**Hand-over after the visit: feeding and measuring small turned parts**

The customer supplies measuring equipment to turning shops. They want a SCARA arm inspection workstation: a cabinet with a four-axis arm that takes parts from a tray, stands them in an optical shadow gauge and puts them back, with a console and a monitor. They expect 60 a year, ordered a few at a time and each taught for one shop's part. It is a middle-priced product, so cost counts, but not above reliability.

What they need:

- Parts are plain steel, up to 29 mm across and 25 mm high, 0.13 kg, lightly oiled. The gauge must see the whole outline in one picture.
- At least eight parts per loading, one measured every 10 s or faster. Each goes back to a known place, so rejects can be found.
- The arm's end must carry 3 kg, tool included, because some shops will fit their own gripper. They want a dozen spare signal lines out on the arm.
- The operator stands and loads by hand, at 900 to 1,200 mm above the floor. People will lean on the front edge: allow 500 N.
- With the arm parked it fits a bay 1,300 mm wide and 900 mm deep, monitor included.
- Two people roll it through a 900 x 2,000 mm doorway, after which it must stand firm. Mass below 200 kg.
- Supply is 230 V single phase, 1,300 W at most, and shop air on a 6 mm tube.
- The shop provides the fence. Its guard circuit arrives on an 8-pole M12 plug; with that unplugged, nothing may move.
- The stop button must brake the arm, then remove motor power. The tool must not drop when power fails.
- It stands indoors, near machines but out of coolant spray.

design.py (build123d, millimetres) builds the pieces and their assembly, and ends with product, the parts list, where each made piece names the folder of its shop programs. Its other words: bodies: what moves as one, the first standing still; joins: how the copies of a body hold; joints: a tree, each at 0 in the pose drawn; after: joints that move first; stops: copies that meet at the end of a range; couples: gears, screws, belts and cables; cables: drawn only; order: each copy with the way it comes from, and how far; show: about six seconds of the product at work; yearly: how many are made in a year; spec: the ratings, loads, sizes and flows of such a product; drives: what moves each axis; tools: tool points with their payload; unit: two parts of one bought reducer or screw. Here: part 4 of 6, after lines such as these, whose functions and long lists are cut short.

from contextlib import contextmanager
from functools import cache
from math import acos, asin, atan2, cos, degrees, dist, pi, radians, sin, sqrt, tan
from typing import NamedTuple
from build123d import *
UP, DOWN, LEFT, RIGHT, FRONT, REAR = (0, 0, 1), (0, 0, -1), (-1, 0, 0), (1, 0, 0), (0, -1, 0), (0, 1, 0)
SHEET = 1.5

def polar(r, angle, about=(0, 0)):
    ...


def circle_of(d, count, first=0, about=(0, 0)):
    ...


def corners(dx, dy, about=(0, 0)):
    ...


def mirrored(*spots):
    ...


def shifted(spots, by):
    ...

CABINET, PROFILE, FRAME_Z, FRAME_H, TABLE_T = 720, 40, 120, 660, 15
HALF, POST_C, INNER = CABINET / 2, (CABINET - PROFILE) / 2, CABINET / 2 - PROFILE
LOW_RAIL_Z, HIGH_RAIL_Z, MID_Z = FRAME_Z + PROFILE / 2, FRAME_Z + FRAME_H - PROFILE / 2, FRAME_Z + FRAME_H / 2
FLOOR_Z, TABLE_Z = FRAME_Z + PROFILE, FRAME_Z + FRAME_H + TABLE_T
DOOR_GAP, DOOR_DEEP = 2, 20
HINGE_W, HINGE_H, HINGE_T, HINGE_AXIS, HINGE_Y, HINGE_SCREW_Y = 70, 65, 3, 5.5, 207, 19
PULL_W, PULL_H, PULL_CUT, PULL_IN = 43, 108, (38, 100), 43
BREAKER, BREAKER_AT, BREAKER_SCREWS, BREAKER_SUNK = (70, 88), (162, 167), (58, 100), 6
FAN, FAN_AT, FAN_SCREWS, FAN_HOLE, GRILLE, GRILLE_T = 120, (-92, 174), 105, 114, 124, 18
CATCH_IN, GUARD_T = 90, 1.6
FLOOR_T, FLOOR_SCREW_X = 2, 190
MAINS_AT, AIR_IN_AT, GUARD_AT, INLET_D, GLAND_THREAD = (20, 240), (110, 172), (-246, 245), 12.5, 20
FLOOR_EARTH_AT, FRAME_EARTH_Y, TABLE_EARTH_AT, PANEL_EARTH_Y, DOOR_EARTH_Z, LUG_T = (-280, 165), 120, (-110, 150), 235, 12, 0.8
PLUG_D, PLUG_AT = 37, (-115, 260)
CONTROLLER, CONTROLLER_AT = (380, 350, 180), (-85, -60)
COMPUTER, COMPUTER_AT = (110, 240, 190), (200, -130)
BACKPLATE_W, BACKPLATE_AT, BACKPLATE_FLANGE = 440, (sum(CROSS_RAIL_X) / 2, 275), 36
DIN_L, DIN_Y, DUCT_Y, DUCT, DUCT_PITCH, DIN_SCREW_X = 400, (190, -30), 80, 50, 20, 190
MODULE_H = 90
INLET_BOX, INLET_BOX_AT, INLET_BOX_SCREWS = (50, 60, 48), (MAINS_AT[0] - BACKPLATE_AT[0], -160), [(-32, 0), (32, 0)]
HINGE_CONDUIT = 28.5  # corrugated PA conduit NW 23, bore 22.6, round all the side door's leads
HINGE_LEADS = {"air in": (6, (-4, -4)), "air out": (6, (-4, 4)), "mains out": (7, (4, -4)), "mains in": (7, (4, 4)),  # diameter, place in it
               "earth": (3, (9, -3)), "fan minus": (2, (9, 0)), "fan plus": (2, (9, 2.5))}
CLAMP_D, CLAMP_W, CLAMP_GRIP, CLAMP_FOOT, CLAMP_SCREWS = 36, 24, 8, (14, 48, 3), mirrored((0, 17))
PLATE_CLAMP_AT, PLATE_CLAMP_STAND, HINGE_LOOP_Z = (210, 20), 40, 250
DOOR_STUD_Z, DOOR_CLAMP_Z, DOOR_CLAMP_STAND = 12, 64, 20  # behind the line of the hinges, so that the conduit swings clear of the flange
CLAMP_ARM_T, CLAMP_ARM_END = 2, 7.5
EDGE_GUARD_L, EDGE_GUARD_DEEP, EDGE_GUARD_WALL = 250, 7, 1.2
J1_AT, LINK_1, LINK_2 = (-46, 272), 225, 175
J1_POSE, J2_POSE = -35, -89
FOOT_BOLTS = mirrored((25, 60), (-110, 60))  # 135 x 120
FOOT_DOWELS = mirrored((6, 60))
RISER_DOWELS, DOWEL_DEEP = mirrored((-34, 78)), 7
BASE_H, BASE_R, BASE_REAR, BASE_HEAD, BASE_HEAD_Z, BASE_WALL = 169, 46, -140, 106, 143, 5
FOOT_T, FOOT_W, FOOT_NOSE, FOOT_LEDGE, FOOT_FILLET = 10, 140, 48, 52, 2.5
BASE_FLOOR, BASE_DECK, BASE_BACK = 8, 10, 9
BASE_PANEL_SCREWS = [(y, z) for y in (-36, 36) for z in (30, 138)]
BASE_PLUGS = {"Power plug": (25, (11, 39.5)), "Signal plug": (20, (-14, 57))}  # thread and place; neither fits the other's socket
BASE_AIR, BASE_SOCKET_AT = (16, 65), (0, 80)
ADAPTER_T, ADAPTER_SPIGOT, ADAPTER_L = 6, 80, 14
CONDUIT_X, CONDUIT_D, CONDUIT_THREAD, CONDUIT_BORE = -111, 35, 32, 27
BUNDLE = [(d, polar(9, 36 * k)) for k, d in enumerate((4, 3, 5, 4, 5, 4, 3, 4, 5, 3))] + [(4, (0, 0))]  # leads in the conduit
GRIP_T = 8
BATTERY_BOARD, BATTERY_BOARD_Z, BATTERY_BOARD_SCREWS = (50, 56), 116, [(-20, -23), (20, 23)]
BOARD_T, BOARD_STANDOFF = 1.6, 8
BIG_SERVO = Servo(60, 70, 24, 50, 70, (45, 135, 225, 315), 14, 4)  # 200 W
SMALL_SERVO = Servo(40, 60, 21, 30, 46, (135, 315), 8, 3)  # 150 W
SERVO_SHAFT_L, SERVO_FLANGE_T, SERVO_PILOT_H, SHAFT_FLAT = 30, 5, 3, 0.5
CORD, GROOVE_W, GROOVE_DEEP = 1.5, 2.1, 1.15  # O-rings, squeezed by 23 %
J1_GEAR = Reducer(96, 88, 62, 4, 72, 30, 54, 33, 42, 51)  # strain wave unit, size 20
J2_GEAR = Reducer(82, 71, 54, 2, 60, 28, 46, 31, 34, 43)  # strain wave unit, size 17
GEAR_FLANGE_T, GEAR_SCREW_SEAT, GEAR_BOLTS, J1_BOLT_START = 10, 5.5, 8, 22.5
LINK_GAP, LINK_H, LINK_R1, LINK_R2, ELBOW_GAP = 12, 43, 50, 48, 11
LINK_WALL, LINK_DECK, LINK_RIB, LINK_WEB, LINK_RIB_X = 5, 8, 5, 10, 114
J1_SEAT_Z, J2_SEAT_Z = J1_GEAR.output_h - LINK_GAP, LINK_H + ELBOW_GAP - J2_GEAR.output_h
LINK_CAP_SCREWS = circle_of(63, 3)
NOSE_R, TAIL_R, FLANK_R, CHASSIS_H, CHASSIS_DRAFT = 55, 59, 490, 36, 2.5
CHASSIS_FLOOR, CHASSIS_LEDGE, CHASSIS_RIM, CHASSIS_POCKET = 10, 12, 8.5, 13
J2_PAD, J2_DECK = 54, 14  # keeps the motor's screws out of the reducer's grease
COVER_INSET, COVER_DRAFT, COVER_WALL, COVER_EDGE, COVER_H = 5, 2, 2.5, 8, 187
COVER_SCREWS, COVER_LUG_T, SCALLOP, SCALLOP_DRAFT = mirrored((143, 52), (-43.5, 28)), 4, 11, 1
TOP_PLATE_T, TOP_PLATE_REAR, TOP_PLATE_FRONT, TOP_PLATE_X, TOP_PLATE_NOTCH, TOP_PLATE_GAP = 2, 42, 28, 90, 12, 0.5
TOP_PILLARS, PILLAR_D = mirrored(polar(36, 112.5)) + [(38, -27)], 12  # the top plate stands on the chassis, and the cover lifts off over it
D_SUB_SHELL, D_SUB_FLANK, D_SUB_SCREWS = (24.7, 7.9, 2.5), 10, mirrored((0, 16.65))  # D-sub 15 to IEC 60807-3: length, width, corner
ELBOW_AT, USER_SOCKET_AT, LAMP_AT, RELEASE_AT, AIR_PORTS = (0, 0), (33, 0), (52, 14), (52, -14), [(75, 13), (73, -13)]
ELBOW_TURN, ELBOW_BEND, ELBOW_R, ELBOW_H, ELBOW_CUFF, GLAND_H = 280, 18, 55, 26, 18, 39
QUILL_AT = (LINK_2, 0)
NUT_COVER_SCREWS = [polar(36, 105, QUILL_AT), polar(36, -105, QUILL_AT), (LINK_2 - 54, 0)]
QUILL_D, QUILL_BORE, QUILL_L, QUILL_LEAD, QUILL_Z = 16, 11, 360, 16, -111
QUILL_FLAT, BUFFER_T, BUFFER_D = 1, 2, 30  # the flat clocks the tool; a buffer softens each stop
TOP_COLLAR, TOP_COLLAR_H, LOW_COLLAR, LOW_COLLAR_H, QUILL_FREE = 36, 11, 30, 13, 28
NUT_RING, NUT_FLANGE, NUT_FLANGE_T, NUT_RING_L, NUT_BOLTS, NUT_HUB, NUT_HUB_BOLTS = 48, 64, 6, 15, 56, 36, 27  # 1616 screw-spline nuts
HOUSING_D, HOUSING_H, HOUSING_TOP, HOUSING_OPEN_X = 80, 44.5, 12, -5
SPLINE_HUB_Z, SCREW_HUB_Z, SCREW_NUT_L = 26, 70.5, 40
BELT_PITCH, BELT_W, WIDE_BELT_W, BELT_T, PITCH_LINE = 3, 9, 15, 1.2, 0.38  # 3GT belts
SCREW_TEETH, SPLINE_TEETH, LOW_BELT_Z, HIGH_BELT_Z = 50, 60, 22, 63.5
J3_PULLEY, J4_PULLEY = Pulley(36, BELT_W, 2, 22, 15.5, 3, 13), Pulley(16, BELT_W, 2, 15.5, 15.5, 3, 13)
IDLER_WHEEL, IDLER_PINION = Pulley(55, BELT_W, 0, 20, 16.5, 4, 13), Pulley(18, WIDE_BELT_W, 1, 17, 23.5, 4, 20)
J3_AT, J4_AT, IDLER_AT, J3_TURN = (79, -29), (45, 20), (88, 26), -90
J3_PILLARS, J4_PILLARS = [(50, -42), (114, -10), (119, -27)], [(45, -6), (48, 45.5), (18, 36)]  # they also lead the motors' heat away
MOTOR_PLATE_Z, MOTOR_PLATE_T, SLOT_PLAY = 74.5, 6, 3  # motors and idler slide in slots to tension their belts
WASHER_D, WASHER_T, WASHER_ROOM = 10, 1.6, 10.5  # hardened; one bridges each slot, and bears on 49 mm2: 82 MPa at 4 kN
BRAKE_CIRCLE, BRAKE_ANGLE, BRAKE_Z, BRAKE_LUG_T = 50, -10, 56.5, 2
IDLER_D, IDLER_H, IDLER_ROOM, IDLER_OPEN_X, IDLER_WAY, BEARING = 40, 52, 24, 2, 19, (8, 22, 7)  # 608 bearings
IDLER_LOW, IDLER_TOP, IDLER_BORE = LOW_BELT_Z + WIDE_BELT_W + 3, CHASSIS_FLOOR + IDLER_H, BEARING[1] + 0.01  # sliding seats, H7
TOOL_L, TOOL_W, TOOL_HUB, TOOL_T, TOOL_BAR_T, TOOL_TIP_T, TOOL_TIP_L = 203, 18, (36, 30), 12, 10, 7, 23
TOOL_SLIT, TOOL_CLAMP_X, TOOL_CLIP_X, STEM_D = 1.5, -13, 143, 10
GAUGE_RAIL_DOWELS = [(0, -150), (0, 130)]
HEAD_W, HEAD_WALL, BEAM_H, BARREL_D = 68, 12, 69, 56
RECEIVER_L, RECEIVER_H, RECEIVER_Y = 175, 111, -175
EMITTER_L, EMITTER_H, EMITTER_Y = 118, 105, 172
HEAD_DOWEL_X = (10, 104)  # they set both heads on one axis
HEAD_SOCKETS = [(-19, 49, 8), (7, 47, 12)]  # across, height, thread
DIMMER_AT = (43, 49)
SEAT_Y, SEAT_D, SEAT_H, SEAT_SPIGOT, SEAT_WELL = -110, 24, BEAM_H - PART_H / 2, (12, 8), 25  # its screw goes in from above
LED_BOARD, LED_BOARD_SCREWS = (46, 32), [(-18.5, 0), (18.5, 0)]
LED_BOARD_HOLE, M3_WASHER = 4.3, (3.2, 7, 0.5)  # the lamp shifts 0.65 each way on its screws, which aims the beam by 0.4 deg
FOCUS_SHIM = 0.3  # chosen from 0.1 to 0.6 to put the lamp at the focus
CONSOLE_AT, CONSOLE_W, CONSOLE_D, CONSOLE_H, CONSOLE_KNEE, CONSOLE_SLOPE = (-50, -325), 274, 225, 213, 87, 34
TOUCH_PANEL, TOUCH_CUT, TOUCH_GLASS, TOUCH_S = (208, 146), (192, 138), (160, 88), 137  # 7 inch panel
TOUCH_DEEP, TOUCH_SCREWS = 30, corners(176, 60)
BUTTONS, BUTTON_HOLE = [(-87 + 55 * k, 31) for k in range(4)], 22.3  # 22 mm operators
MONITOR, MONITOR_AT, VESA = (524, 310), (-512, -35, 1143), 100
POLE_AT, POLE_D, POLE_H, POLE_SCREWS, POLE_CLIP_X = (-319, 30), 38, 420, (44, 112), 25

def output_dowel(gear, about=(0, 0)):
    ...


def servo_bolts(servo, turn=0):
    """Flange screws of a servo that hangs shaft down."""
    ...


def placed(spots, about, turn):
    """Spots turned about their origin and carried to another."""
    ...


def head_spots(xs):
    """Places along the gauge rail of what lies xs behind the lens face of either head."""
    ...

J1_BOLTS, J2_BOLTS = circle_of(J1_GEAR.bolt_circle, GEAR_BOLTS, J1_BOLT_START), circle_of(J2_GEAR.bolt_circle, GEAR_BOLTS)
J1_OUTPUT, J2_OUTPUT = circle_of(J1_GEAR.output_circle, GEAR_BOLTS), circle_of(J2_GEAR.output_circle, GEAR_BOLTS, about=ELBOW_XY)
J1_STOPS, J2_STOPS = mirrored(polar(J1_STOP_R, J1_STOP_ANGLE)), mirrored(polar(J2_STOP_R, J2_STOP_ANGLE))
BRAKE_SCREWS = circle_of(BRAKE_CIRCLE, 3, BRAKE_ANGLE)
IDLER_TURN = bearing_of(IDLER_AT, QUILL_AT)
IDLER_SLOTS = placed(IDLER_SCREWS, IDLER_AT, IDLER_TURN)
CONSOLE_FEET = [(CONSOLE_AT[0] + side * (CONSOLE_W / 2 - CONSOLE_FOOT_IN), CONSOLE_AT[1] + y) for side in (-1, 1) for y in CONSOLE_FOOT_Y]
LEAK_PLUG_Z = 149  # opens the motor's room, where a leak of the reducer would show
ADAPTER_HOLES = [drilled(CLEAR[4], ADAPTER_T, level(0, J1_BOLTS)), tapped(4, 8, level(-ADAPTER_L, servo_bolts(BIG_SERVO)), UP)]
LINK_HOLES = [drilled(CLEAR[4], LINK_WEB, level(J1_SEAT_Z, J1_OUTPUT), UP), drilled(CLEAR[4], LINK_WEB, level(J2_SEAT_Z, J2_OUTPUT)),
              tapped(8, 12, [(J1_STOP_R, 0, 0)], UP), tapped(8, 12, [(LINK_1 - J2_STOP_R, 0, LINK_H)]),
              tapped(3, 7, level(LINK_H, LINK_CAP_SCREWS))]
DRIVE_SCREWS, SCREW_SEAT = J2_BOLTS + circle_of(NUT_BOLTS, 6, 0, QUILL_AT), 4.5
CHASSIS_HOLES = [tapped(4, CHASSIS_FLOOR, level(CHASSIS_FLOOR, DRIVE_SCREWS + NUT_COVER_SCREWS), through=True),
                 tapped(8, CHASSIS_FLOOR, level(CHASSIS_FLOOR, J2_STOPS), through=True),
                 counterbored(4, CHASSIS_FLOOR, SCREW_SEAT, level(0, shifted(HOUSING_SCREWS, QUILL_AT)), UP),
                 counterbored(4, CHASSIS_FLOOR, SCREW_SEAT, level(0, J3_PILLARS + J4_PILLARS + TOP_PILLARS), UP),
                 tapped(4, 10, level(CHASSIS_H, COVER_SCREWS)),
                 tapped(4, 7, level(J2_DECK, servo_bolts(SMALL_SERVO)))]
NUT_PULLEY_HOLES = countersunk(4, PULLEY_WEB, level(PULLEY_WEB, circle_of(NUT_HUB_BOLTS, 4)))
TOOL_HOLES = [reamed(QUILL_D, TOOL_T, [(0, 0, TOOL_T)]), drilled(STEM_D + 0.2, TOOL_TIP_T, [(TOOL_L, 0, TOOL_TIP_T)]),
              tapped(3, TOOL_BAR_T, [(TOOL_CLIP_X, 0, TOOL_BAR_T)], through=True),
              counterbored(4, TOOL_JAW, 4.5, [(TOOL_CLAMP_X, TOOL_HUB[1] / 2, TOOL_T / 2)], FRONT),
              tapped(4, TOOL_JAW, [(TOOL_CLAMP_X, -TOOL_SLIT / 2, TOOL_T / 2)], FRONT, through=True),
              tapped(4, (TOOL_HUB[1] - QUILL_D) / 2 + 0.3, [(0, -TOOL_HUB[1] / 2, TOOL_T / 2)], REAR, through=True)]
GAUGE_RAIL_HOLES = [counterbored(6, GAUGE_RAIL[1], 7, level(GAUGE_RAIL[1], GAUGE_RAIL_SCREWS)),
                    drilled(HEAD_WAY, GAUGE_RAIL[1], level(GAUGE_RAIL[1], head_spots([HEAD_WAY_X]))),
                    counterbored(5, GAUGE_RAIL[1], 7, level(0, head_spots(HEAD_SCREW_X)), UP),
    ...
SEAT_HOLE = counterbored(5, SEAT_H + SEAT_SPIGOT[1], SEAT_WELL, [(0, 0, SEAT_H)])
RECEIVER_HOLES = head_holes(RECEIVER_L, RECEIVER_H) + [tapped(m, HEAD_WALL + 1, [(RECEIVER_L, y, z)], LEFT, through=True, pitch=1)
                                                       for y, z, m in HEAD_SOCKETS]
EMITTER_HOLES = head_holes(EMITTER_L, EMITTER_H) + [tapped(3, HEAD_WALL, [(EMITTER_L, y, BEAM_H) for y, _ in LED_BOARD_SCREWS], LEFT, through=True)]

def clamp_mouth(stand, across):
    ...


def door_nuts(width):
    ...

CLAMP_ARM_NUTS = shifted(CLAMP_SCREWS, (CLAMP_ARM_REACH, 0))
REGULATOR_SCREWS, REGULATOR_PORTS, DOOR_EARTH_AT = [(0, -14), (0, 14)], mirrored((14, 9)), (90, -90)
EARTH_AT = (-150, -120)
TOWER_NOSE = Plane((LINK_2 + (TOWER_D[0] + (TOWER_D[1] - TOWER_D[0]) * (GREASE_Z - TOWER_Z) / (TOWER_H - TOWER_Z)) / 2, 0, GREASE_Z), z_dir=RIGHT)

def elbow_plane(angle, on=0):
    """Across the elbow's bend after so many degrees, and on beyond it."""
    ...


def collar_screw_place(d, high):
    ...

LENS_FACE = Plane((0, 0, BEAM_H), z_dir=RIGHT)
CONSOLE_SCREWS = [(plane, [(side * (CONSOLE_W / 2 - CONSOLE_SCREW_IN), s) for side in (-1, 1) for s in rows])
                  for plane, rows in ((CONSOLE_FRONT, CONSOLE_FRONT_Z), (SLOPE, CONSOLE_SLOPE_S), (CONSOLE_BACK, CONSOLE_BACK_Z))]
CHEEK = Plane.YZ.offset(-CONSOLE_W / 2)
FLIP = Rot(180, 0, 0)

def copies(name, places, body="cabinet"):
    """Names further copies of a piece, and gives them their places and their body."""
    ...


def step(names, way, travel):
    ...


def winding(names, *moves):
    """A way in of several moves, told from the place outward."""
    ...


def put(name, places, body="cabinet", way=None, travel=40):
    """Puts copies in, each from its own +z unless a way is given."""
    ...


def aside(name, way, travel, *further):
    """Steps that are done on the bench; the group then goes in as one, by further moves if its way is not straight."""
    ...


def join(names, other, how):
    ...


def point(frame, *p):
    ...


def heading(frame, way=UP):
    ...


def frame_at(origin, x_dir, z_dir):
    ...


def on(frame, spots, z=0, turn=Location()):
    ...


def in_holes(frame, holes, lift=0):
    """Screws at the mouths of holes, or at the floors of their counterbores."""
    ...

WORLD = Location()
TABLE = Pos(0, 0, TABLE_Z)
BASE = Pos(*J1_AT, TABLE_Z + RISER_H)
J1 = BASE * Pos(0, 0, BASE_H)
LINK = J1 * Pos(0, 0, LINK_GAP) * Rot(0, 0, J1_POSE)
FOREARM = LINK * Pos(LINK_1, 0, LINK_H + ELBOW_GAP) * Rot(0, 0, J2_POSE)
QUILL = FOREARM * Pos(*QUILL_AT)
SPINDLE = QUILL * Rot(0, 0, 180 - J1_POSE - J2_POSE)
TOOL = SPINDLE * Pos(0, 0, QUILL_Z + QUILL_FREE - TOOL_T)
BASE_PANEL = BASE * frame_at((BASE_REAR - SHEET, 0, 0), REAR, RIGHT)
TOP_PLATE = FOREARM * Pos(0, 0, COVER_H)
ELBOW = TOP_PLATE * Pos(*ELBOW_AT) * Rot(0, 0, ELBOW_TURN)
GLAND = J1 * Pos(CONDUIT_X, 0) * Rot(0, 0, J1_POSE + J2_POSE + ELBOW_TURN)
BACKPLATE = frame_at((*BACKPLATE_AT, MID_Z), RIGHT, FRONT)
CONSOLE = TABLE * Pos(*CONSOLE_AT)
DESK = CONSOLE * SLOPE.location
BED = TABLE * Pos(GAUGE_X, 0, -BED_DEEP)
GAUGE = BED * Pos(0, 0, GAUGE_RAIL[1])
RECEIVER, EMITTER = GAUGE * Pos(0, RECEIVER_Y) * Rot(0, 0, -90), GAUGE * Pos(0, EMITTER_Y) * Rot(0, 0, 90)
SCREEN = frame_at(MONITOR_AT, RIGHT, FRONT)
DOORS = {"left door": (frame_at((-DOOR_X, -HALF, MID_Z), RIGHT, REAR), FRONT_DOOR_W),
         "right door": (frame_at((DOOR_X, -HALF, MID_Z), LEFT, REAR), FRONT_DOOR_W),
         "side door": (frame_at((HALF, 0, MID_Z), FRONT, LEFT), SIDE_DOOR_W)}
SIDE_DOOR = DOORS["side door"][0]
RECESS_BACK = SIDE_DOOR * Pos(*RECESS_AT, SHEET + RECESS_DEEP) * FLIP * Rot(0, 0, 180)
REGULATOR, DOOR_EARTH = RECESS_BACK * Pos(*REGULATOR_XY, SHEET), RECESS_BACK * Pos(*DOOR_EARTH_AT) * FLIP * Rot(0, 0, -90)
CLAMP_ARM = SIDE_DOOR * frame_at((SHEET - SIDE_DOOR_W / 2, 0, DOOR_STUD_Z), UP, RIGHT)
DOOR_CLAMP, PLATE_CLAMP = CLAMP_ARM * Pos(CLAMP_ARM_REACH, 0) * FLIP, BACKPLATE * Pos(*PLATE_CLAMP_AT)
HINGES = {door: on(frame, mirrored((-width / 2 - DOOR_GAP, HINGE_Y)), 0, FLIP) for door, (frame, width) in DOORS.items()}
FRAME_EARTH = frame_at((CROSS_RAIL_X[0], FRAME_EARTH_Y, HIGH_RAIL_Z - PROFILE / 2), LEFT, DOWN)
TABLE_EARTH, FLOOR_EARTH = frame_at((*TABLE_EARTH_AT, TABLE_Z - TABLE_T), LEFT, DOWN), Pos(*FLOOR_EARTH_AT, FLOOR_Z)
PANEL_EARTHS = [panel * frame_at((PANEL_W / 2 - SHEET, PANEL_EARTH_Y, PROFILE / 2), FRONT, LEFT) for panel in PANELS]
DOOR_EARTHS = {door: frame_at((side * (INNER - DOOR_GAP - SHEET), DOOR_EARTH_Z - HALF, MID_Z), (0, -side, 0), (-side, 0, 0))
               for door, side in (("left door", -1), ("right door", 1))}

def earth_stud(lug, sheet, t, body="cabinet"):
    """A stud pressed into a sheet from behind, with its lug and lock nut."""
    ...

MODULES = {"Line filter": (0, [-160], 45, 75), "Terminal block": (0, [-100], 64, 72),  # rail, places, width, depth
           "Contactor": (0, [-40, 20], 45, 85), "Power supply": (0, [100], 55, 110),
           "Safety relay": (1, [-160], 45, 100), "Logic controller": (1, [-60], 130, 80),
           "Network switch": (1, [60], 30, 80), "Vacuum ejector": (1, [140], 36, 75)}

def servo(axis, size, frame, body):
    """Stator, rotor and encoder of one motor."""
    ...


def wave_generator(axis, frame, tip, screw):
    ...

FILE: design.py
def reducer(axis, gear, housing, output, fixed, moving):
    with aside(f"{axis} reducer", heading(housing), 50):
        step(copies(f"{axis} circular spline", [housing], fixed) + copies(f"{axis} flexspline", [output], moving), heading(housing), 40)
        put(f"{axis} housing seal", [housing * Pos(0, 0, GROOVE_DEEP / 2) * FLIP], fixed)
        put(f"{axis} output seal", [output * Pos(0, 0, gear.output_h - GROOVE_DEEP / 2)], moving)
        join(put("Dowel 4x10", on(output, output_dowel(gear), gear.output_h - 5), moving), f"{axis} flexspline-1", "press")


# Base and J1. Every screw of the arm, its riser and its tool goes in with medium threadlocker, but those of the plastic covers.
J1_TIP, J2_TIP = SERVO_SHAFT_L - ADAPTER_L, SERVO_SHAFT_L - J2_DECK
with aside("base", UP, 40):
    put("Base", [BASE])
    join(put("Dowel 6x16", on(BASE, FOOT_DOWELS, FOOT_T, FLIP)), "Base-1", "press")  # driven flush with the foot's top
    with aside("J1 drive", UP, 140):
        put("Motor adapter", [J1])
        put("J1 motor seal", [J1 * Pos(0, 0, GROOVE_DEEP / 2 - ADAPTER_L) * FLIP])
        servo("J1", "Large servo", J1 * Pos(0, 0, -ADAPTER_L), "cabinet")
        put("Cap screw M4x12", in_holes(J1, ADAPTER_HOLES[1], SERVO_FLANGE_T), travel=90)
        wave_generator("J1", J1, J1_TIP, "Cap screw M4x10")
    reducer("J1", J1_GEAR, J1 * Rot(0, 0, J1_BOLT_START), J1 * Rot(0, 0, J1_POSE), "cabinet", "link")
    put("Cap screw M4x20", on(J1, J1_BOLTS, GEAR_SCREW_SEAT))
    put("Cap screw M8x10", on(J1, J1_STOPS))
    put("Inspection plug", [BASE * frame_at((BASE_HEAD / 2 - 0.5, 0, LEAK_PLUG_Z), REAR, RIGHT)])
    put("Conduit gland", on(J1, [(CONDUIT_X, 0)]))
    join(put("Harness grip", [GLAND * Pos(0, 0, -GRIP_T / 2) * Rot(0, 180, 0) * Rot(0, 0, -ELBOW_TURN)], way=UP, travel=60), "Conduit gland-1",
         "press")
    with aside("base panel", LEFT, 60):
        put("Base panel", [BASE_PANEL])
        board = BASE_PANEL * Pos(0, BATTERY_BOARD_Z)
        join(put("Board standoff", on(board, BATTERY_BOARD_SCREWS), way=LEFT), "Base panel-1", "press")
        put("Battery board", [board * Pos(0, 0, BOARD_STANDOFF)])
        put("Button screw M3x6", on(board, BATTERY_BOARD_SCREWS, BOARD_STANDOFF + BOARD_T))
        for name, (d, spot) in BASE_PLUGS.items():
            put(name, on(BASE_PANEL, [spot], 0, Rot(0, 180, 0)))
            put(f"Panel nut M{d}", on(BASE_PANEL, [spot], SHEET))
        put("User socket", on(BASE_PANEL, [BASE_SOCKET_AT], SHEET, FLIP * Rot(0, 0, 90)), way=RIGHT)
        put("Screw lock", on(BASE_PANEL, placed(D_SUB_SCREWS, BASE_SOCKET_AT, 90), 0, FLIP * Rot(0, 0, 90)))
        put("Air fitting", on(BASE_PANEL, [BASE_AIR], 0, FLIP))
        put("Panel nut M12", on(BASE_PANEL, [BASE_AIR], SHEET))
    put("Button screw M4x10", on(BASE_PANEL, BASE_PANEL_SCREWS, 0, FLIP))
put("Cap screw M8x20", on(BASE, FOOT_BOLTS, FOOT_T))


def rotary_nut(name, ring, nut):
    """A nut of the quill in its bearing and flanged ring."""
    return copies("Nut ring", [ring], "forearm") + copies("Nut bearing", [ring], "forearm") + copies(name, [nut], name.lower())


def on_flat(frame, z, length):
    """A set screw whose tip bears on the flat of an 8 shaft."""
    return frame * frame_at((SMALL_SERVO.shaft / 2 - SHAFT_FLAT + length, 0, z), REAR, RIGHT)


def stock_pulley(name, size, frame, body, way):
    length = {3: 4, 4: 6}[size.screw]
    put(name, [frame], body, way)
    put(f"Set screw M{size.screw}x{length}", [on_flat(frame, size.screw_z, length)], body, travel=20)


def belt_motor(axis, spot, turn, pulley, belt, toward):
    """A servo on its plate, with its pulley and its belt hung on it."""
    deck = FOREARM * Pos(*spot, MOTOR_PLATE_Z)
    put(f"{axis} motor plate", [deck], "forearm")
    servo(axis, "Small servo", deck * Pos(0, 0, MOTOR_PLATE_T) * Rot(0, 0, turn) * FLIP, "forearm")
    put("Cap screw M4x10", on(deck, servo_bolts(SMALL_SERVO, turn), MOTOR_PLATE_T + SERVO_FLANGE_T), "forearm", travel=80)
    stock_pulley(f"{axis} motor pulley", pulley, FOREARM * Pos(*spot, HIGH_BELT_Z + BELT_W) * Rot(0, 0, turn) * FLIP, f"{axis} rotor", DOWN)
    winding(copies(belt, [FOREARM * Pos(0, 0, HIGH_BELT_Z)], "forearm"), heading(FOREARM, (Vector(spot) - Vector(toward)) * 0.7), (0, 0, -40))


def nut_pulley_on(name, z, spindle, body):
    hub = spindle * Pos(0, 0, z)
    put(name, [hub], body, travel=OVER_QUILL)
    put("Countersunk screw M4x10", in_holes(hub, NUT_PULLEY_HOLES), body)


def idler_bearing(z):
    """Pressed on by its inner ring, against the shaft's shoulder or the spacer; the outer ring slides in the housing, so no force passes the balls."""
    place = [IDLER * Pos(0, 0, z)]
    _, inner = step(copies("Bearing outer ring", place, "forearm") + copies("Bearing inner ring", place, "idler"), UP, 45)
    join([inner], "Idler shaft-1", "press")


def slot_screws(seats):
    """Each clamps across its slot by a hardened washer."""
    put("Hardened washer M4", seats, "forearm")
    put("Cap screw M4x16", [place * Pos(0, 0, WASHER_T) for place in seats], "forearm")


# Forearm, J2, J3, J4 and the first link
IDLER, HOUSING = FOREARM * Pos(*IDLER_AT) * Rot(0, 0, IDLER_TURN), QUILL * Pos(0, 0, CHASSIS_FLOOR)
OVER_QUILL = QUILL_Z + QUILL_L
with aside("forearm and link", UP, 60):
    put("Chassis", [FOREARM], "forearm")
    put("J2 motor seal", [FOREARM * Pos(0, 0, J2_DECK - GROOVE_DEEP / 2)], "forearm")
    servo("J2", "Small servo", FOREARM * Pos(0, 0, J2_DECK) * FLIP, "forearm")
    put("Cap screw M4x10", on(FOREARM, servo_bolts(SMALL_SERVO), J2_DECK + SERVO_FLANGE_T), "forearm", travel=80)
    put("Motor pillar", on(FOREARM, J3_PILLARS + J4_PILLARS, CHASSIS_FLOOR), "forearm")
    put("Top pillar", on(FOREARM, TOP_PILLARS, CHASSIS_FLOOR), "forearm")
    put("Cap screw M4x14", in_holes(FOREARM, CHASSIS_HOLES[3]), "forearm")
    wave_generator("J2", FOREARM * FLIP, J2_TIP, "Cap screw M3x8")
    reducer("J2", J2_GEAR, FOREARM * FLIP, LINK * Pos(LINK_1, 0, LINK_H + ELBOW_GAP) * FLIP * Rot(0, 0, -360 / GEAR_BOLTS), "forearm", "link")
    put("Cap screw M4x14", on(FOREARM, J2_BOLTS, -GEAR_SCREW_SEAT, FLIP), "forearm")
    put("Cap screw M8x10", on(FOREARM, J2_STOPS, 0, FLIP), "forearm")

    # The quill stays in its spline nut, and pulleys and belts are passed over its top
    step(rotary_nut("Spline nut", HOUSING, SPINDLE * Pos(0, 0, CHASSIS_FLOOR)) + copies("Quill", [SPINDLE * Pos(0, 0, QUILL_Z)], "quill"), UP,
         CHASSIS_H - QUILL_Z + 10)
    put("Cap screw M4x14", on(HOUSING, circle_of(NUT_BOLTS, 6), NUT_FLANGE_T), "forearm")
    nut_pulley_on("Spline pulley", SPLINE_HUB_Z, SPINDLE, "spline nut")
    with aside("idler", UP, OVER_QUILL):
        put("Idler shaft", [IDLER], "idler")
        idler_bearing(IDLER_LOW)
        put("Bearing spacer", [IDLER * Pos(0, 0, IDLER_LOW + BEARING[2])], "idler")
        put("Idler housing", [IDLER * Pos(0, 0, CHASSIS_FLOOR)], "forearm", travel=80)
        idler_bearing(IDLER_TOP - BEARING[2])
        put("J4 second belt", [FOREARM * Pos(0, 0, LOW_BELT_Z)], "forearm", DOWN)
        stock_pulley("Idler pinion", IDLER_PINION, IDLER * Pos(0, 0, LOW_BELT_Z + WIDE_BELT_W) * FLIP, "idler", DOWN)
        put("Idler shim", [IDLER * Pos(0, 0, IDLER_TOP)], "idler")
        stock_pulley("Idler wheel", IDLER_WHEEL, IDLER * Pos(0, 0, HIGH_BELT_Z), "idler", UP)

    # The screw nut is run on to the quill from its maker's sleeve, in open view, and the quill lines its housing up before that is tightened
    with aside("screw nut", UP, OVER_QUILL):
        put("Nut housing", [HOUSING], "forearm")
        top = HOUSING * Pos(0, 0, HOUSING_H)
        step(rotary_nut("Screw nut", top, top), UP, 50)
        put("Button screw M4x14", on(top, circle_of(NUT_BOLTS, 6), NUT_FLANGE_T), "forearm")
        nut_pulley_on("Screw pulley", SCREW_HUB_Z, QUILL, "screw nut")
    put("Cap screw M4x16", in_holes(FOREARM, CHASSIS_HOLES[2]), "forearm")

    # The idler is pulled back to tension the second belt and clamped from under the chassis; then each motor likewise, from above
    slot_screws(on(FOREARM, IDLER_SLOTS, SCREW_SEAT + WASHER_T, FLIP))
    with aside("J4 motor", UP, 160):
        belt_motor("J4", J4_AT, 0, J4_PULLEY, "J4 first belt", IDLER_AT)
    with aside("J3 motor", UP, OVER_QUILL):
        belt_motor("J3", J3_AT, J3_TURN, J3_PULLEY, "J3 belt", QUILL_AT)
        brake = FOREARM * Pos(*J3_AT, BRAKE_Z)
        hub = brake * Rot(0, 0, J3_TURN)
        put("Brake hub", [hub], "J3 rotor", DOWN)
        put("Set screw M3x4", [on_flat(hub, -4, 4)], "J3 rotor")
        put("Brake spacer", on(brake, BRAKE_SCREWS), "forearm", DOWN)
        step(copies("Brake", [brake], "forearm") + copies("Brake disc", [hub], "J3 rotor"), DOWN, 30)
        put("Cap screw M4x25", on(brake, BRAKE_SCREWS, -BRAKE_LUG_T, FLIP), "forearm")
    slot_screws(on(FOREARM, J3_PILLARS + J4_PILLARS, MOTOR_PLATE_Z + MOTOR_PLATE_T))
    put("Nut cover", [QUILL], "forearm", DOWN, 120)
    put("Button screw M4x12", on(FOREARM, NUT_COVER_SCREWS, -4, FLIP), "forearm")
    with aside("link", DOWN, 50):
        put("Link", [LINK], "link")
        put("Cap screw M8x10", in_holes(LINK, LINK_HOLES[2]) + in_holes(LINK, LINK_HOLES[3]), "link")
    put("Cap screw M4x16", on(LINK, J2_OUTPUT, J2_SEAT_Z - LINK_WEB, FLIP), "link")

    # Top plate, cover and tool. The leads are plugged in with the cover off; for service it slides up the conduit, and they stay plugged.
    with aside("top plate", UP, 40):
        put("Top plate", [TOP_PLATE * Pos(0, 0, -TOP_PLATE_T)], "forearm")
        put("Conduit elbow", [ELBOW], "forearm")
        join(put("Harness grip", on(TOP_PLATE, [ELBOW_AT], -GRIP_T / 2 - 1), "forearm", DOWN), "Conduit elbow-1", "press")
        put("Conduit nut", on(TOP_PLATE, [ELBOW_AT], -TOP_PLATE_T, FLIP * Rot(0, 0, 30)), "forearm")
        put("Air fitting", on(TOP_PLATE, AIR_PORTS), "forearm")
        put("Signal lamp", on(TOP_PLATE, [LAMP_AT]), "forearm")
        put("Brake release button", on(TOP_PLATE, [RELEASE_AT]), "forearm")
        put("Panel nut M12", on(TOP_PLATE, [LAMP_AT, RELEASE_AT, *AIR_PORTS], -TOP_PLATE_T, FLIP), "forearm")
        put("User socket", on(TOP_PLATE, [USER_SOCKET_AT], -TOP_PLATE_T), "forearm", DOWN)
        put("Screw lock", on(TOP_PLATE, shifted(D_SUB_SCREWS, USER_SOCKET_AT)), "forearm")
    put("Button screw M4x10", on(TOP_PLATE, TOP_PILLARS), "forearm")
    with aside("cover", UP, OVER_QUILL):
        put("Forearm cover", [FOREARM], "forearm")
        join(put("Lug sleeve", on(FOREARM, COVER_SCREWS, CHASSIS_H), "forearm", DOWN, 10), "Forearm cover-1", "glue")
        join(put("Grease plug", [FOREARM * TOWER_NOSE.location], "forearm"), "Forearm cover-1", "press")
    put("Button screw M4x12", on(FOREARM, COVER_SCREWS, CHASSIS_H + COVER_LUG_T), "forearm", travel=160)
    join(put("Buffer ring", [QUILL * Pos(0, 0, OVER_QUILL - TOP_COLLAR_H - BUFFER_T)], "quill"), "Quill-1", "press")
    for name, d, high, z, way, turn in (("Top collar", TOP_COLLAR, TOP_COLLAR_H, QUILL_L - TOP_COLLAR_H, UP, -40),
                                        ("Low collar", LOW_COLLAR, LOW_COLLAR_H, QUILL_FREE, DOWN, -20)):
        collar = QUILL * Pos(0, 0, QUILL_Z + z) * Rot(0, 0, turn)
        join(put(name, [collar], "quill", way, 50), "Quill-1", "clamp")
        put("Cap screw M4x10", [collar * collar_screw_place(d, high).location], "quill")
    with aside("tool", DOWN, 20):
        put("Tool bar", [TOOL], "quill")
        tip = TOOL * Pos(TOOL_L, 0)
        put("Suction stem", [tip], "quill", DOWN, 50)
        put("Stem nut", [tip * Pos(0, 0, TOOL_TIP_T)], "quill")
        join(put("Suction cup", [tip], "quill", DOWN), "Suction stem-1", "press")
        put("Tube clip", [TOOL * Pos(TOOL_CLIP_X, 0, TOOL_BAR_T)], "quill")
        put("Button screw M3x8", [TOOL * Pos(TOOL_CLIP_X, 0, TOOL_BAR_T + 1.5)], "quill")
    put("Set screw M4x8", in_holes(TOOL, TOOL_HOLES[5]), "quill")  # on the quill's flat; it clocks the bar before the clamp is drawn shut
    put("Cap screw M4x20", in_holes(TOOL, TOOL_HOLES[3]), "quill")
    join(["Tool bar-1"], "Quill-1", "clamp")
put("Cap screw M4x16", on(LINK, J1_OUTPUT, J1_SEAT_Z + LINK_WEB), "link")
put("Link cap", [LINK * Pos(0, 0, LINK_H)], "link")
put("Button screw M3x6", on(LINK, LINK_CAP_SCREWS, LINK_H + SHEET), "link")

# Gauge. Once it is on its bed, the emitter's hood is lifted and the lamp is shimmed and shifted until the camera sees an even field
RECEIVER_BARREL, EMITTER_BARREL, LED_BOARD_X = (100, 29, 12), (78, 30, 24), EMITTER_L - HEAD_WALL - FOCUS_SHIM - BOARD_STANDOFF
LED_BOARD_AT = EMITTER * frame_at((LED_BOARD_X, 0, BEAM_H), FRONT, LEFT)
join(put("Dowel 6x14", on(BED, GAUGE_RAIL_DOWELS, -DOWEL_DEEP)), "Table-1", "press")
with aside("gauge", UP, 40):
    put("Gauge rail", [BED])
    join(put("Dowel 6x14", on(GAUGE, head_spots(HEAD_DOWEL_X), -DOWEL_DEEP)), "Gauge rail-1", "press")
    for name, head, length, high, holes in (("Receiver", RECEIVER, RECEIVER_L, RECEIVER_H, RECEIVER_HOLES),
                                            ("Emitter", EMITTER, EMITTER_L, EMITTER_H, EMITTER_HOLES)):
        with aside(name.lower(), UP, 40):
            put(f"{name} frame", [head])
            beam_in = head * LENS_FACE.location
            if name == "Emitter":
                put("Focus shim", on(LED_BOARD_AT, LED_BOARD_SCREWS, -BOARD_STANDOFF - FOCUS_SHIM))
                put("Board spacer", on(LED_BOARD_AT, LED_BOARD_SCREWS, -BOARD_STANDOFF))
                put("LED board", [LED_BOARD_AT], way=UP, travel=80)
                put("Washer M3", on(LED_BOARD_AT, LED_BOARD_SCREWS, BOARD_T))
                put("Button screw M3x16", on(LED_BOARD_AT, LED_BOARD_SCREWS, BOARD_T + M3_WASHER[2]))
            else:
                for (y, z, m), socket in zip(HEAD_SOCKETS, ("Trigger socket", "Network socket")):
                    put(socket, [head * frame_at((length, y, z), REAR, RIGHT)])
            optics = copies(f"{name} barrel", [beam_in]) + copies(f"{name} lens", [beam_in]) + copies(f"{name} window", [beam_in * Pos(0, 0, -2)])
            step(optics + (copies("Camera", [beam_in * Pos(0, 0, RECEIVER_BARREL[0])]) if name == "Receiver" else []), heading(head, LEFT), 140)
            put("Set screw M4x6", [head * Pos(HEAD_WALL / 2, 0, BEAM_H + BARREL_D / 2 + 6)])
            put(f"{name} side", [head * frame_at((0, HEAD_W / 2 if name == "Emitter" else SHEET - HEAD_W / 2, 0), RIGHT, FRONT)], way=LEFT)
            put(f"{name} hood", [head * Pos(0, 0, high + SHEET) * FLIP], way=UP, travel=high + 10)
            put("Button screw M3x6", in_holes(head, holes[2], SHEET) + in_holes(head, holes[3], SHEET))
            if name == "Emitter":
                knob = head * frame_at((DIMMER_AT[0], HEAD_W / 2, DIMMER_AT[1]), RIGHT, REAR)
                join(put("Dimmer knob", [knob]), "Emitter side-1", "snap")
    put("Cap screw M5x25", in_holes(BED, GAUGE_RAIL_HOLES[2]))
put("Cap screw M6x25", in_holes(BED, GAUGE_RAIL_HOLES[0]))
put("Part seat", on(GAUGE, [(0, SEAT_Y)]))
put("Cap screw M5x50", in_holes(GAUGE * Pos(0, SEAT_Y), SEAT_HOLE), travel=SEAT_WELL + 55)

# Console
for name, side, cheek in (("Left cheek", -1, CHEEK.location), ("Right cheek", 1, frame_at((CONSOLE_W / 2, 0, 0), FRONT, LEFT))):
    with aside(name.lower(), UP, 40):
        put(name, [CONSOLE * cheek])
        nuts = [place for plane, spots in CONSOLE_SCREWS
                for place in on(CONSOLE * plane.location, [s for s in spots if s[0] * side * plane.x_dir.X > 0], -2 * SHEET, FLIP)]
        join(put("Clinch nut M4", nuts, travel=10), f"{name}-1", "press")
put("Button screw M4x10", on(TABLE, CONSOLE_FEET, SHEET), travel=CONSOLE_H)
with aside("console hood", UP, CONSOLE_H + 20):
    put("Console hood", [CONSOLE])
    panel = DESK * Pos(0, TOUCH_S)
    step(copies("Touch panel", [panel]) + copies("Touch front", [panel]) + copies("Touch glass", [panel * Pos(0, 3, 5)]), heading(DESK), 50)
    join(["Touch front-1", "Touch glass-1"], "Touch panel-1", "glue")  # bonded by the panel's maker
    put("Touch clamp", [panel, panel * Rot(0, 0, 180)], way=heading(DESK, DOWN), travel=40)
    put("Button screw M4x8", on(panel, TOUCH_SCREWS, -TOUCH_DEEP - 2, FLIP))
    for spot, (body, cap) in zip(BUTTONS, (("Start button", "Green cap"), ("Halt button", "Red cap"), ("Reset button", "Yellow cap"),
                                           ("Emergency stop", "Mushroom"))):
        step(copies(body, on(DESK, [spot])) + copies(cap, on(DESK, [spot])), heading(DESK), 60)
    put("Panel nut M22", on(DESK, BUTTONS, -SHEET, FLIP), travel=44)
put("Button screw M4x6", [place for plane, spots in CONSOLE_SCREWS for place in on(CONSOLE * plane.location, spots)], travel=15)

# Monitor
step(copies("Monitor pole", on(TABLE, [POLE_AT])) + copies("Monitor arm", [Pos(*POLE_AT, MONITOR_AT[2])]), UP, 40)
put("Cap screw M6x16", on(TABLE, corners(*POLE_SCREWS, POLE_AT), 5))
step(copies("Monitor", [SCREEN]) + copies("Monitor screen", [SCREEN * Pos(0, 6, -0.8)]), FRONT, 40)
put("Button screw M4x12", on(SCREEN, corners(VESA, VESA), -37, FLIP))

# Doors; the recess box is stitch welded to the side door before it is painted
for door in ("side door", "left door", "right door"):
    frame, width = DOORS[door]
    outside = heading(frame, DOWN)
    with aside(door, outside, 120):
        (leaf,) = put("Side door" if door == "side door" else "Front door", [frame], door)
        if door == "side door":
            join(put("Recess box", [RECESS_BACK], door, heading(frame)), leaf, "weld")
        else:
            earth_stud(DOOR_EARTHS[door], leaf, SHEET, door)
        join(put("Clinch nut M6", on(frame, door_nuts(width), SHEET), door), leaf, "press")
        pull = frame * Pos(width / 2 - PULL_IN, 0)
        join(step(copies("Pull", [pull], door) + copies("Pull cap", [pull, pull * Rot(0, 0, 180)], door), outside, 40)[:1], leaf, "snap")
        for hinge in HINGES[door]:
            step(copies("Hinge door leaf", [hinge], door) + copies("Hinge frame leaf", [hinge]), outside, 30)
            put("Button screw M6x10", on(hinge, mirrored((PROFILE / 2, HINGE_SCREW_Y)), HINGE_T), door)
        if door == "side door":
            step(copies("Air regulator", [REGULATOR], door) + copies("Regulator dial", [REGULATOR * Pos(0, 0, 68)], door), outside, 100)
            join(["Regulator dial-1"], "Air regulator-1", "press")  # held by the gauge's own bezel
            join(put("Clinch nut M4", on(RECESS_BACK, [DOOR_EARTH_AT], SHEET), door, travel=100), "Recess box-1", "press")
            put("Earth lug", [DOOR_EARTH], door)
            put("Button screw M4x6", [DOOR_EARTH * Pos(0, 0, LUG_T)], door)
            put("Button screw M4x8", on(REGULATOR, REGULATOR_SCREWS, -SHEET, FLIP), door)
            step(copies("Main breaker", on(frame, [BREAKER_AT]), door) + copies("Breaker handle", on(frame, [BREAKER_AT]), door), heading(frame), 40)
            put("Button screw M4x8", on(frame, corners(*BREAKER_SCREWS, BREAKER_AT), 0, FLIP), door)
            join(put("Clamp stud", on(CLAMP_ARM, CLAMP_SCREWS, -SHEET), door, heading(CLAMP_ARM, DOWN), 14), leaf, "press")
            edge = (SHEET - width) / 2, -(CLAMP_FOOT[1] + EDGE_GUARD_L) / 2 - 2
            join(put("Edge guard", on(frame, [edge], DOOR_DEEP), door), leaf, "clamp")
            put("Fan grille", on(frame, [FAN_AT]), door, outside)
            put("Fan", on(frame, [FAN_AT], SHEET), door)
            put("Finger guard", on(frame, [FAN_AT], SHEET + 25), door)
            put("Cap screw M4x40", on(frame, corners(FAN_SCREWS, FAN_SCREWS, FAN_AT), SHEET + 25 + GUARD_T), door, travel=50)
    put("Button screw M6x12", [place for hinge in HINGES[door] for place in on(hinge, mirrored((-PROFILE / 2, HINGE_SCREW_Y)), HINGE_T)])
    if door == "side door":
        with aside("conduit clamp", FRONT, 60, (-100, 0, 0), (0, -CABINET, 0)):  # it reaches behind the post, so it follows the door
            put("Clamp arm", [CLAMP_ARM], door)
            join(put("Clinch nut M4", on(CLAMP_ARM, CLAMP_ARM_NUTS, CLAMP_ARM_T), door), "Clamp arm-1", "press")
            put("Door cable clamp", [DOOR_CLAMP], door)
            put("Button screw M4x8", on(DOOR_CLAMP, CLAMP_SCREWS, CLAMP_FOOT[2]), door)
        put("Lock nut M4", on(CLAMP_ARM, CLAMP_SCREWS, CLAMP_ARM_T), door, travel=12)
put("Mains plug", [frame_at((*PLUG_AT, PLUG_D / 2), DOWN, LEFT)], way=REAR, travel=200)


# ---------------------------------------------------------------- cables and tubes

# Each is drawn as one sheath; its cores, ferrules and ties, and the plugs of motors and switchgear, are left off
CABLES = []
MAINS, POWER, SIGNAL, LOW_VOLT, EARTH, AIR = "black rubber", "#e07018 rubber", "#8a8f94 rubber", "#2848a8 rubber", "#9cc020 rubber", "#c9d2d6 plastic"
BEND = 4  # least bend radius, in diameters


def flowing(body, frame, *stations):
    """Points of a cable that sweeps through stations (x, y, z, direction)."""
    return [[body, point(frame, *s[:3]), heading(frame, Vector(s[3]).normalized())] for s in stations]


def dressed(body, frame, d, *knees):
    """Points of a cable that runs straight from knee to knee and is bent round each."""
    knees = [Vector(k) for k in knees]
    knees[1:-1] = [b for a, b, c in zip(knees, knees[1:], knees[2:]) if (b - a).get_angle(c - b) > 1]
    runs = [b - a for a, b in zip(knees, knees[1:])]
    room = [run.length / (1 if k in (0, len(runs) - 1) else 2) - 0.3 for k, run in enumerate(runs)]
    stations = [(*knees[0], runs[0])]
    for k, (knee, into, out) in enumerate(zip(knees[1:], runs, runs[1:])):
        back = min(BEND * d * tan(radians(into.get_angle(out)) / 2), room[k], room[k + 1])
        stations += [(*(knee - into.normalized() * back), into), (*(knee + out.normalized() * back), out)]
    return flowing(body, frame, *stations, (*knees[-1], runs[-1]))


def cable(d, finish, through):
    CABLES.append({"d": d, "finish": finish, "through": through})


def fixed_cable(d, finish, *knees):
    cable(d, finish, dressed("cabinet", WORLD, d, *knees))


# The conduit arches in an upright plane through J2: along it, height over the base's top, heading from level, and the link that carries it
ARCH = [(322, 90, 90, "cabinet"), (297, 198, 71, "cabinet"), (204, 324, 38, "link"), (102, 371, 9, "link")]
ARCH_PLANE = LINK * Pos(LINK_1, 0, -LINK_GAP) * Rot(0, 0, J2_POSE + ELBOW_TURN)


def through_conduit(a=0, b=0, inner=True):
    """From the base's gland to the forearm's elbow, a inside the arch's middle line and b beside it."""
    through = flowing("cabinet", GLAND, (-a, b, -BASE_DECK if inner else 12, UP), (-a, b, GLAND_H, UP))
    for s, z, climb, body in ARCH:
        across, along = polar(a, 270 - climb), polar(1, 180 - climb)
        through += flowing(body, ARCH_PLANE, (s + across[0], b, z + across[1], (along[0], 0, along[1])))
    for plane in (elbow_plane(ELBOW_BEND, ELBOW_CUFF), elbow_plane(ELBOW_BEND), elbow_plane(0), elbow_plane(0, -ELBOW_H - 9))[:4 if inner else 2]:
        through += flowing("forearm", ELBOW * plane.location, (a, b, 0, DOWN))
    return through


cable(CONDUIT_D, "black plastic", through_conduit(inner=False))  # corrugated, and bent to 84 at its crown; drawn smooth

BASE_INSIDE = BASE_REAR - SHEET + 12


def arm_cable(finish, place, socket, *stations):
    """From a socket in the base's panel, at a place in the conduit's bundle, to the forearm."""
    d, spot = BUNDLE[place]
    conduit = through_conduit(*point(Rot(0, 0, -ELBOW_TURN), *spot)[:2])
    x = conduit[0][1][0] - J1_AT[0] + 14
    rise = dressed("cabinet", BASE, d, (BASE_INSIDE, *socket), (x, *socket), (x, socket[0], 112))
    cable(d, finish, rise + conduit + flowing("forearm", FOREARM, *stations))


POWER_PLUG, SIGNAL_PLUG = (spot for _, spot in BASE_PLUGS.values())


def pin(plug, k):
    return polar(6, 360 * k / 7, plug)


SERVO_PLUG_X, J2_PLUG_Z, BELT_PLUG_Z = -SMALL_SERVO.flange / 2 - 3.5, J2_DECK + SMALL_SERVO.length - 4, MOTOR_PLATE_Z + MOTOR_PLATE_T + SMALL_SERVO.length - 4
for k, (d, finish, plug, y) in enumerate(((5, POWER, POWER_PLUG, 4), (4, SIGNAL, SIGNAL_PLUG, -4))):
    cable(d, finish, dressed("cabinet", BASE, d, (BASE_INSIDE, *pin(plug, 0)), (-68, *pin(plug, 0)), (-68, y, 97), (-BIG_SERVO.flange / 2 - 7, y, 97)))
    arm_cable(finish, 4 + k, pin(plug, 1), (SERVO_PLUG_X, y, 105, DOWN), (SERVO_PLUG_X, y, J2_PLUG_Z, DOWN))
    arm_cable(finish, 2 + k, pin(plug, 2), (J4_AT[0] + SERVO_PLUG_X, J4_AT[1] - y, BELT_PLUG_Z, DOWN))
    arm_cable(finish, 8 - k, pin(plug, 3), (44, -11 - 0.75 * y, 157, RIGHT), (J3_AT[0] + y, J3_AT[1] - SERVO_PLUG_X, BELT_PLUG_Z, DOWN))
arm_cable(LOW_VOLT, 6, pin(SIGNAL_PLUG, 4), (24, -15, 125, (0.2, -0.1, -1)), (27, -15, 68, DOWN), (44, -17, 46, (1, -0.2, 0)),
          (*polar(20, 160, J3_AT), 46, (1, -0.36, 0)))
for place, socket, (x, y) in ((1, pin(SIGNAL_PLUG, 5), LAMP_AT), (9, pin(SIGNAL_PLUG, 6), RELEASE_AT)):
    arm_cable(LOW_VOLT, place, socket, (x / 2 - 3, y * 0.8, 164, RIGHT), (x - 9, y, 164, RIGHT), (x, y, COVER_H - 14, UP))
arm_cable(SIGNAL, 10, BASE_SOCKET_AT, (USER_SOCKET_AT[0] / 2, 0, 161, RIGHT), (*USER_SOCKET_AT, COVER_H - TOP_PLATE_T - 10, UP))
arm_cable(AIR, 0, BASE_AIR, (30, -2, 157, RIGHT), (56, -2, 157, (1, 0.25, 0)), (*AIR_PORTS[0], COVER_H - 12, UP))
cable(2.5, LOW_VOLT, dressed("cabinet", BASE, 2.5, (BASE_INSIDE, *SIGNAL_PLUG), (-116, *SIGNAL_PLUG), (-116, -14, BATTERY_BOARD_Z - 18),
                             (BASE_REAR - SHEET + BOARD_STANDOFF + BOARD_T, -14, BATTERY_BOARD_Z - 18)))

# The pale vacuum tube: over to the quill in a loop that lasts for the whole stroke, down its bore, and along the bar to the cup.
# The second fitting on the top plate is a spare.
cable(4, AIR, flowing("forearm", FOREARM, (*AIR_PORTS[0], COVER_H + 17, UP), (176, 80, 282, (1, -0.4, 0)))
      + flowing("quill", QUILL, (0, 0, QUILL_Z + QUILL_L - 4, DOWN), (0, 0, QUILL_Z + 6, DOWN))
      + flowing("quill", TOOL, (22, 4, -27, (1, 0.2, 0)), (85, 15, -4, (1, 0, 0.5)), (TOOL_CLIP_X - 7, 8, TOOL_BAR_T + 6, RIGHT),
                (TOOL_CLIP_X + 5, 8, TOOL_BAR_T + 6, RIGHT),
                (170, 5, 34, (0.6, -0.1, 1)), (188, 2, 48, RIGHT), (TOOL_L, 0, 32, DOWN)))


def terminal(name, across=0, out=30, copy=0, outer=False):
    """A module's terminal on the side of the duct, or on its outer side."""
    row, xs, _, _ = MODULES[name]
    way = (1 if row else -1) * (-1 if outer else 1)
    return point(BACKPLATE, xs[copy] + across, DIN_Y[row] + way * MODULE_H / 2, out)


def front_port(name, up):
    row, xs, _, deep = MODULES[name]
    return point(BACKPLATE, xs[0], DIN_Y[row] + up, deep)


def at_z(p, z):
    return p[0], p[1], z


def at_y(p, y):
    return p[0], y, p[2]


DUCT_Z, CEILING, AISLE, UNDER_TABLE = MID_Z + DUCT_Y, 712, 140, TABLE_Z - TABLE_T - 2
CONTROLLER_Y, COMPUTER_Y = CONTROLLER_AT[1] + CONTROLLER[1] / 2, COMPUTER_AT[1] + COMPUTER[1] / 2


def in_duct(d, finish, a, b, lane):
    fixed_cable(d, finish, a, at_z(a, DUCT_Z + lane), at_z(b, DUCT_Z + lane), b)


def from_ceiling(end, z):
    """Knees from under the table, down the aisle and through the duct to a terminal."""
    return (end[0], AISLE, z), (end[0], AISLE, DUCT_Z), at_z(end, DUCT_Z), end


def to_port(port, z):
    return (port[0], AISLE, z), at_y(port, AISLE), port


DOOR_MOUTH, PLATE_MOUTH = DOOR_CLAMP * clamp_mouth(DOOR_CLAMP_STAND, RIGHT).location, PLATE_CLAMP * clamp_mouth(PLATE_CLAMP_STAND, DOWN).location
LOOP_FOOT = frame_at(at_z(tuple((DOOR_MOUTH.position + PLATE_MOUTH.position) / 2), HINGE_LOOP_Z), UP,
                     at_z(tuple(PLATE_MOUTH.position - DOOR_MOUTH.position), 0))


def hinge_loop(u=0, v=0):
    """From the door's clamp to the backplate's, hanging slack for the whole swing; u and v lie across the conduit."""
    ends = CLAMP_GRIP - CLAMP_W / 2, CLAMP_W / 2
    return (flowing("side door", DOOR_MOUTH, *[(u, v, z, UP) for z in ends]) + flowing("cabinet", LOOP_FOOT, (u, v, 0, UP))
            + flowing("cabinet", PLATE_MOUTH, *[(u, -v, z, DOWN) for z in ends[::-1]]))


cable(HINGE_CONDUIT, "black plastic", hinge_loop())  # corrugated; drawn smooth


def plate_clamp(lead, z):
    """Over a lead's place in the backplate's clamp, at a height."""
    return at_z(hinge_loop(*HINGE_LEADS[lead][1])[-1][1], z)


def door_depth(lead):
    return DOOR_CLAMP_Z + HINGE_LEADS[lead][1][0]


def across_hinge(lead, finish, on_door, height, *in_cabinet):
    """A lead of the side door: along it at a height to its clamp, through the conduit, and up out of the backplate's clamp."""
    d, spot = HINGE_LEADS[lead]
    first, *loop, last = hinge_loop(*spot)
    x, y, depth = point(SIDE_DOOR.inverse(), *first[1])
    door = dressed("side door", SIDE_DOOR, d, *on_door, (x + 80, height, depth), (x, height, depth), (x, y, depth))
    cable(d, finish, door + loop + dressed("cabinet", WORLD, d, last[1], *in_cabinet))


def inlet_way(across, out, side=1):
    """On the top of the inlet terminal, or under it."""
    return point(BACKPLATE, INLET_BOX_AT[0] + across, INLET_BOX_AT[1] + side * INLET_BOX[1] / 2, out)


# Mains: plug, gland, inlet terminal, breaker, filter, terminals; from there contactors and arm controller, 24 V supply, computer and monitor.
cable(8, MAINS, dressed("cabinet", WORLD, 8, inlet_way(0, BACKPLATE_AT[1] - MAINS_AT[1], -1), (*MAINS_AT, FRAME_Z))
      + flowing("cabinet", WORLD, (MAINS_AT[0] - 55, MAINS_AT[1] + 10, 14, (-1, 0.2, -0.2)), (*PLUG_AT, PLUG_D / 2, LEFT)))
in_duct(3, EARTH, inlet_way(-10, 16), terminal("Terminal block", 0, 16), -12)
BREAKER_SIDE, FILTER_IN = BREAKER_AT[0] - BREAKER[0] / 2 - 2, terminal("Line filter", outer=True)
LIVE = inlet_way(10, BACKPLATE_AT[1] - plate_clamp("mains in", 0)[1])
for lead, y, height, knees in (("mains in", 150, 102, [plate_clamp("mains in", DUCT_Z), at_z(LIVE, DUCT_Z), LIVE]),
                               ("mains out", 135, 92, [plate_clamp("mains out", CEILING + 8), at_z(FILTER_IN, CEILING + 8), FILTER_IN])):
    across_hinge(lead, MAINS, [(BREAKER_SIDE, y, 40), (60, y, 40), (0, height, door_depth(lead))], height, *knees)
in_duct(5, MAINS, terminal("Line filter"), terminal("Terminal block", -20), 14)
in_duct(5, MAINS, terminal("Terminal block", 20), terminal("Contactor"), 14)
in_duct(5, MAINS, terminal("Contactor", 20), terminal("Contactor", 0, copy=1), 14)
in_duct(5, MAINS, terminal("Terminal block", 20, 18), terminal("Power supply", -20, 18), 8)
for d, source, x, y, z in ((7, terminal("Contactor", 20, 42, 1), -30, CONTROLLER_Y, 215),  # motor power
                           (5, terminal("Terminal block", 20, 42), -165, CONTROLLER_Y, 215),  # control power, which no stop cuts
                           (6, terminal("Terminal block", 0, 42), COMPUTER_AT[0] - 30, COMPUTER_Y, 200)):
    fixed_cable(d, MAINS, source, at_z(source, DUCT_Z - 6), (source[0], AISLE + 16, DUCT_Z - 6), (x, AISLE + 16, 390), (x, AISLE + 16, z), (x, y, z))
PE = terminal("Terminal block", -20, 16), terminal("Terminal block", 20, 16, outer=True)
fixed_cable(3, EARTH, PE[0], at_z(PE[0], DUCT_Z - 16), (-282, PE[0][1], DUCT_Z - 16), (-282, 272.5, MID_Z + EARTH_AT[1] + 34),
            point(BACKPLATE, EARTH_AT[0], EARTH_AT[1] + 34, 2.5), point(BACKPLATE, EARTH_AT[0], EARTH_AT[1] + 16, 2.5))
DOOR_LUG = tuple((SIDE_DOOR.inverse() * DOOR_EARTH * Pos(0, 16, 2.5)).position)
across_hinge("earth", EARTH, [DOOR_LUG, (-150, *DOOR_LUG[1:]), (-200, 70, door_depth("earth"))], 70, plate_clamp("earth", CEILING - 6),
             at_z(PE[1], CEILING - 6), PE[1])


def earth_lead(way, y, *knees):
    """From a way of the terminals, forward under the rails to y, and on."""
    start = terminal("Terminal block", 8 * way - 24, 42, outer=True)
    return dressed("cabinet", WORLD, 3, start, at_z(start, EARTH_Z), (start[0], y, EARTH_Z), *knees)


def to_lug(lug, run):
    return point(lug, 0, 16 + run, 2.5), point(lug, 0, 16, 2.5)


# Side panels, floor, frame, table and front doors each have an earth lead of their own
EARTH_Z = CEILING - 10
for way, y, lug, run in ((0, 206, PANEL_EARTHS[0], 20), (6, 206, PANEL_EARTHS[1], 20), (1, 197, FLOOR_EARTH, 16), (5, 182, TABLE_EARTH, 16)):
    knee, end = to_lug(lug, run)
    cable(3, EARTH, earth_lead(way, y, (knee[0], y, EARTH_Z), knee, end))
cable(3, EARTH, earth_lead(4, 190, *to_lug(FRAME_EARTH, 20)))
for way, side, (door, lug) in zip((2, 3), (-1, 1), DOOR_EARTHS.items()):
    x = side * (INNER - 24)
    cable(3, EARTH, earth_lead(way, 174, (x, 174, EARTH_Z), (x, 40 - INNER, EARTH_Z), (x, 40 - INNER, MID_Z + 170))
          + flowing("cabinet", WORLD, (x - side * 40, 5 - INNER, MID_Z + 105, DOWN)) + flowing(door, lug, *[(0, y, 2.5, FRONT) for y in (36, 16)]))

# 24 V and signals on the backplate
for source, load, lane in ((terminal("Power supply", 0, 16), terminal("Safety relay", -20, 16), -4),
                           (terminal("Power supply", 0, 22), terminal("Logic controller", 60, 22), -10),
                           (terminal("Power supply", 20, 16), terminal("Network switch", 0, 16), -16),
                           (terminal("Safety relay", 20, 24), terminal("Contactor", 0, 24), 2),
                           (terminal("Safety relay", 20, 36), terminal("Contactor", -20, 36, 1), 4),
                           (terminal("Logic controller", 40, 30), terminal("Vacuum ejector"), -16),
                           (terminal("Safety relay", 0, 30), terminal("Logic controller", -60), -16)):
    in_duct(3, LOW_VOLT, source, load, lane)
for source, x in ((terminal("Safety relay", outer=True), -200), (terminal("Logic controller", outer=True), -130)):
    fixed_cable(5, LOW_VOLT, source, at_z(source, 310), (x, 170, 310), (x, CONTROLLER_Y, 310))
fixed_cable(6, LOW_VOLT, terminal("Safety relay", -16, outer=True), (*GUARD_AT, FLOOR_Z - FLOOR_T + 11))
for k, lead in enumerate(("fan minus", "fan plus")):
    feed, side, y, z = terminal("Power supply", 12 + 8 * k, outer=True), FAN_AT[0] - FAN / 2, FAN_AT[1] - 48 + 4 * k, CEILING - 10 - 4 * k
    across_hinge(lead, LOW_VOLT, [(side, y, 20), (side - 20, y, 20), (side - 70, y, door_depth(lead))], y, plate_clamp(lead, z), at_z(feed, z), feed)
for up, x, y, z in ((-16, -60, CONTROLLER_Y, 280), (-8, COMPUTER_AT[0] - 30, COMPUTER_Y, 260)):
    port = front_port("Network switch", up)
    fixed_cable(5, SIGNAL, port, at_y(port, AISLE + 8 - up), (x, AISLE + 8 - up, z + 60), (x, AISLE + 8 - up, z), (x, y, z))
PLC_PORT, SWITCH_PORT = front_port("Logic controller", 0), front_port("Network switch", 0)
fixed_cable(5, SIGNAL, PLC_PORT, at_y(PLC_PORT, AISLE + 28), at_y(SWITCH_PORT, AISLE + 28), SWITCH_PORT)

# Air: inlet, regulator, ejector, and vacuum on to the base
REGULATOR_OUT, REGULATOR_IN = [tuple((SIDE_DOOR.inverse() * REGULATOR * Pos(*port)).position) for port in REGULATOR_PORTS]
EJECTOR_IN, EJECTOR_OUT = front_port("Vacuum ejector", 12), front_port("Vacuum ejector", -8)
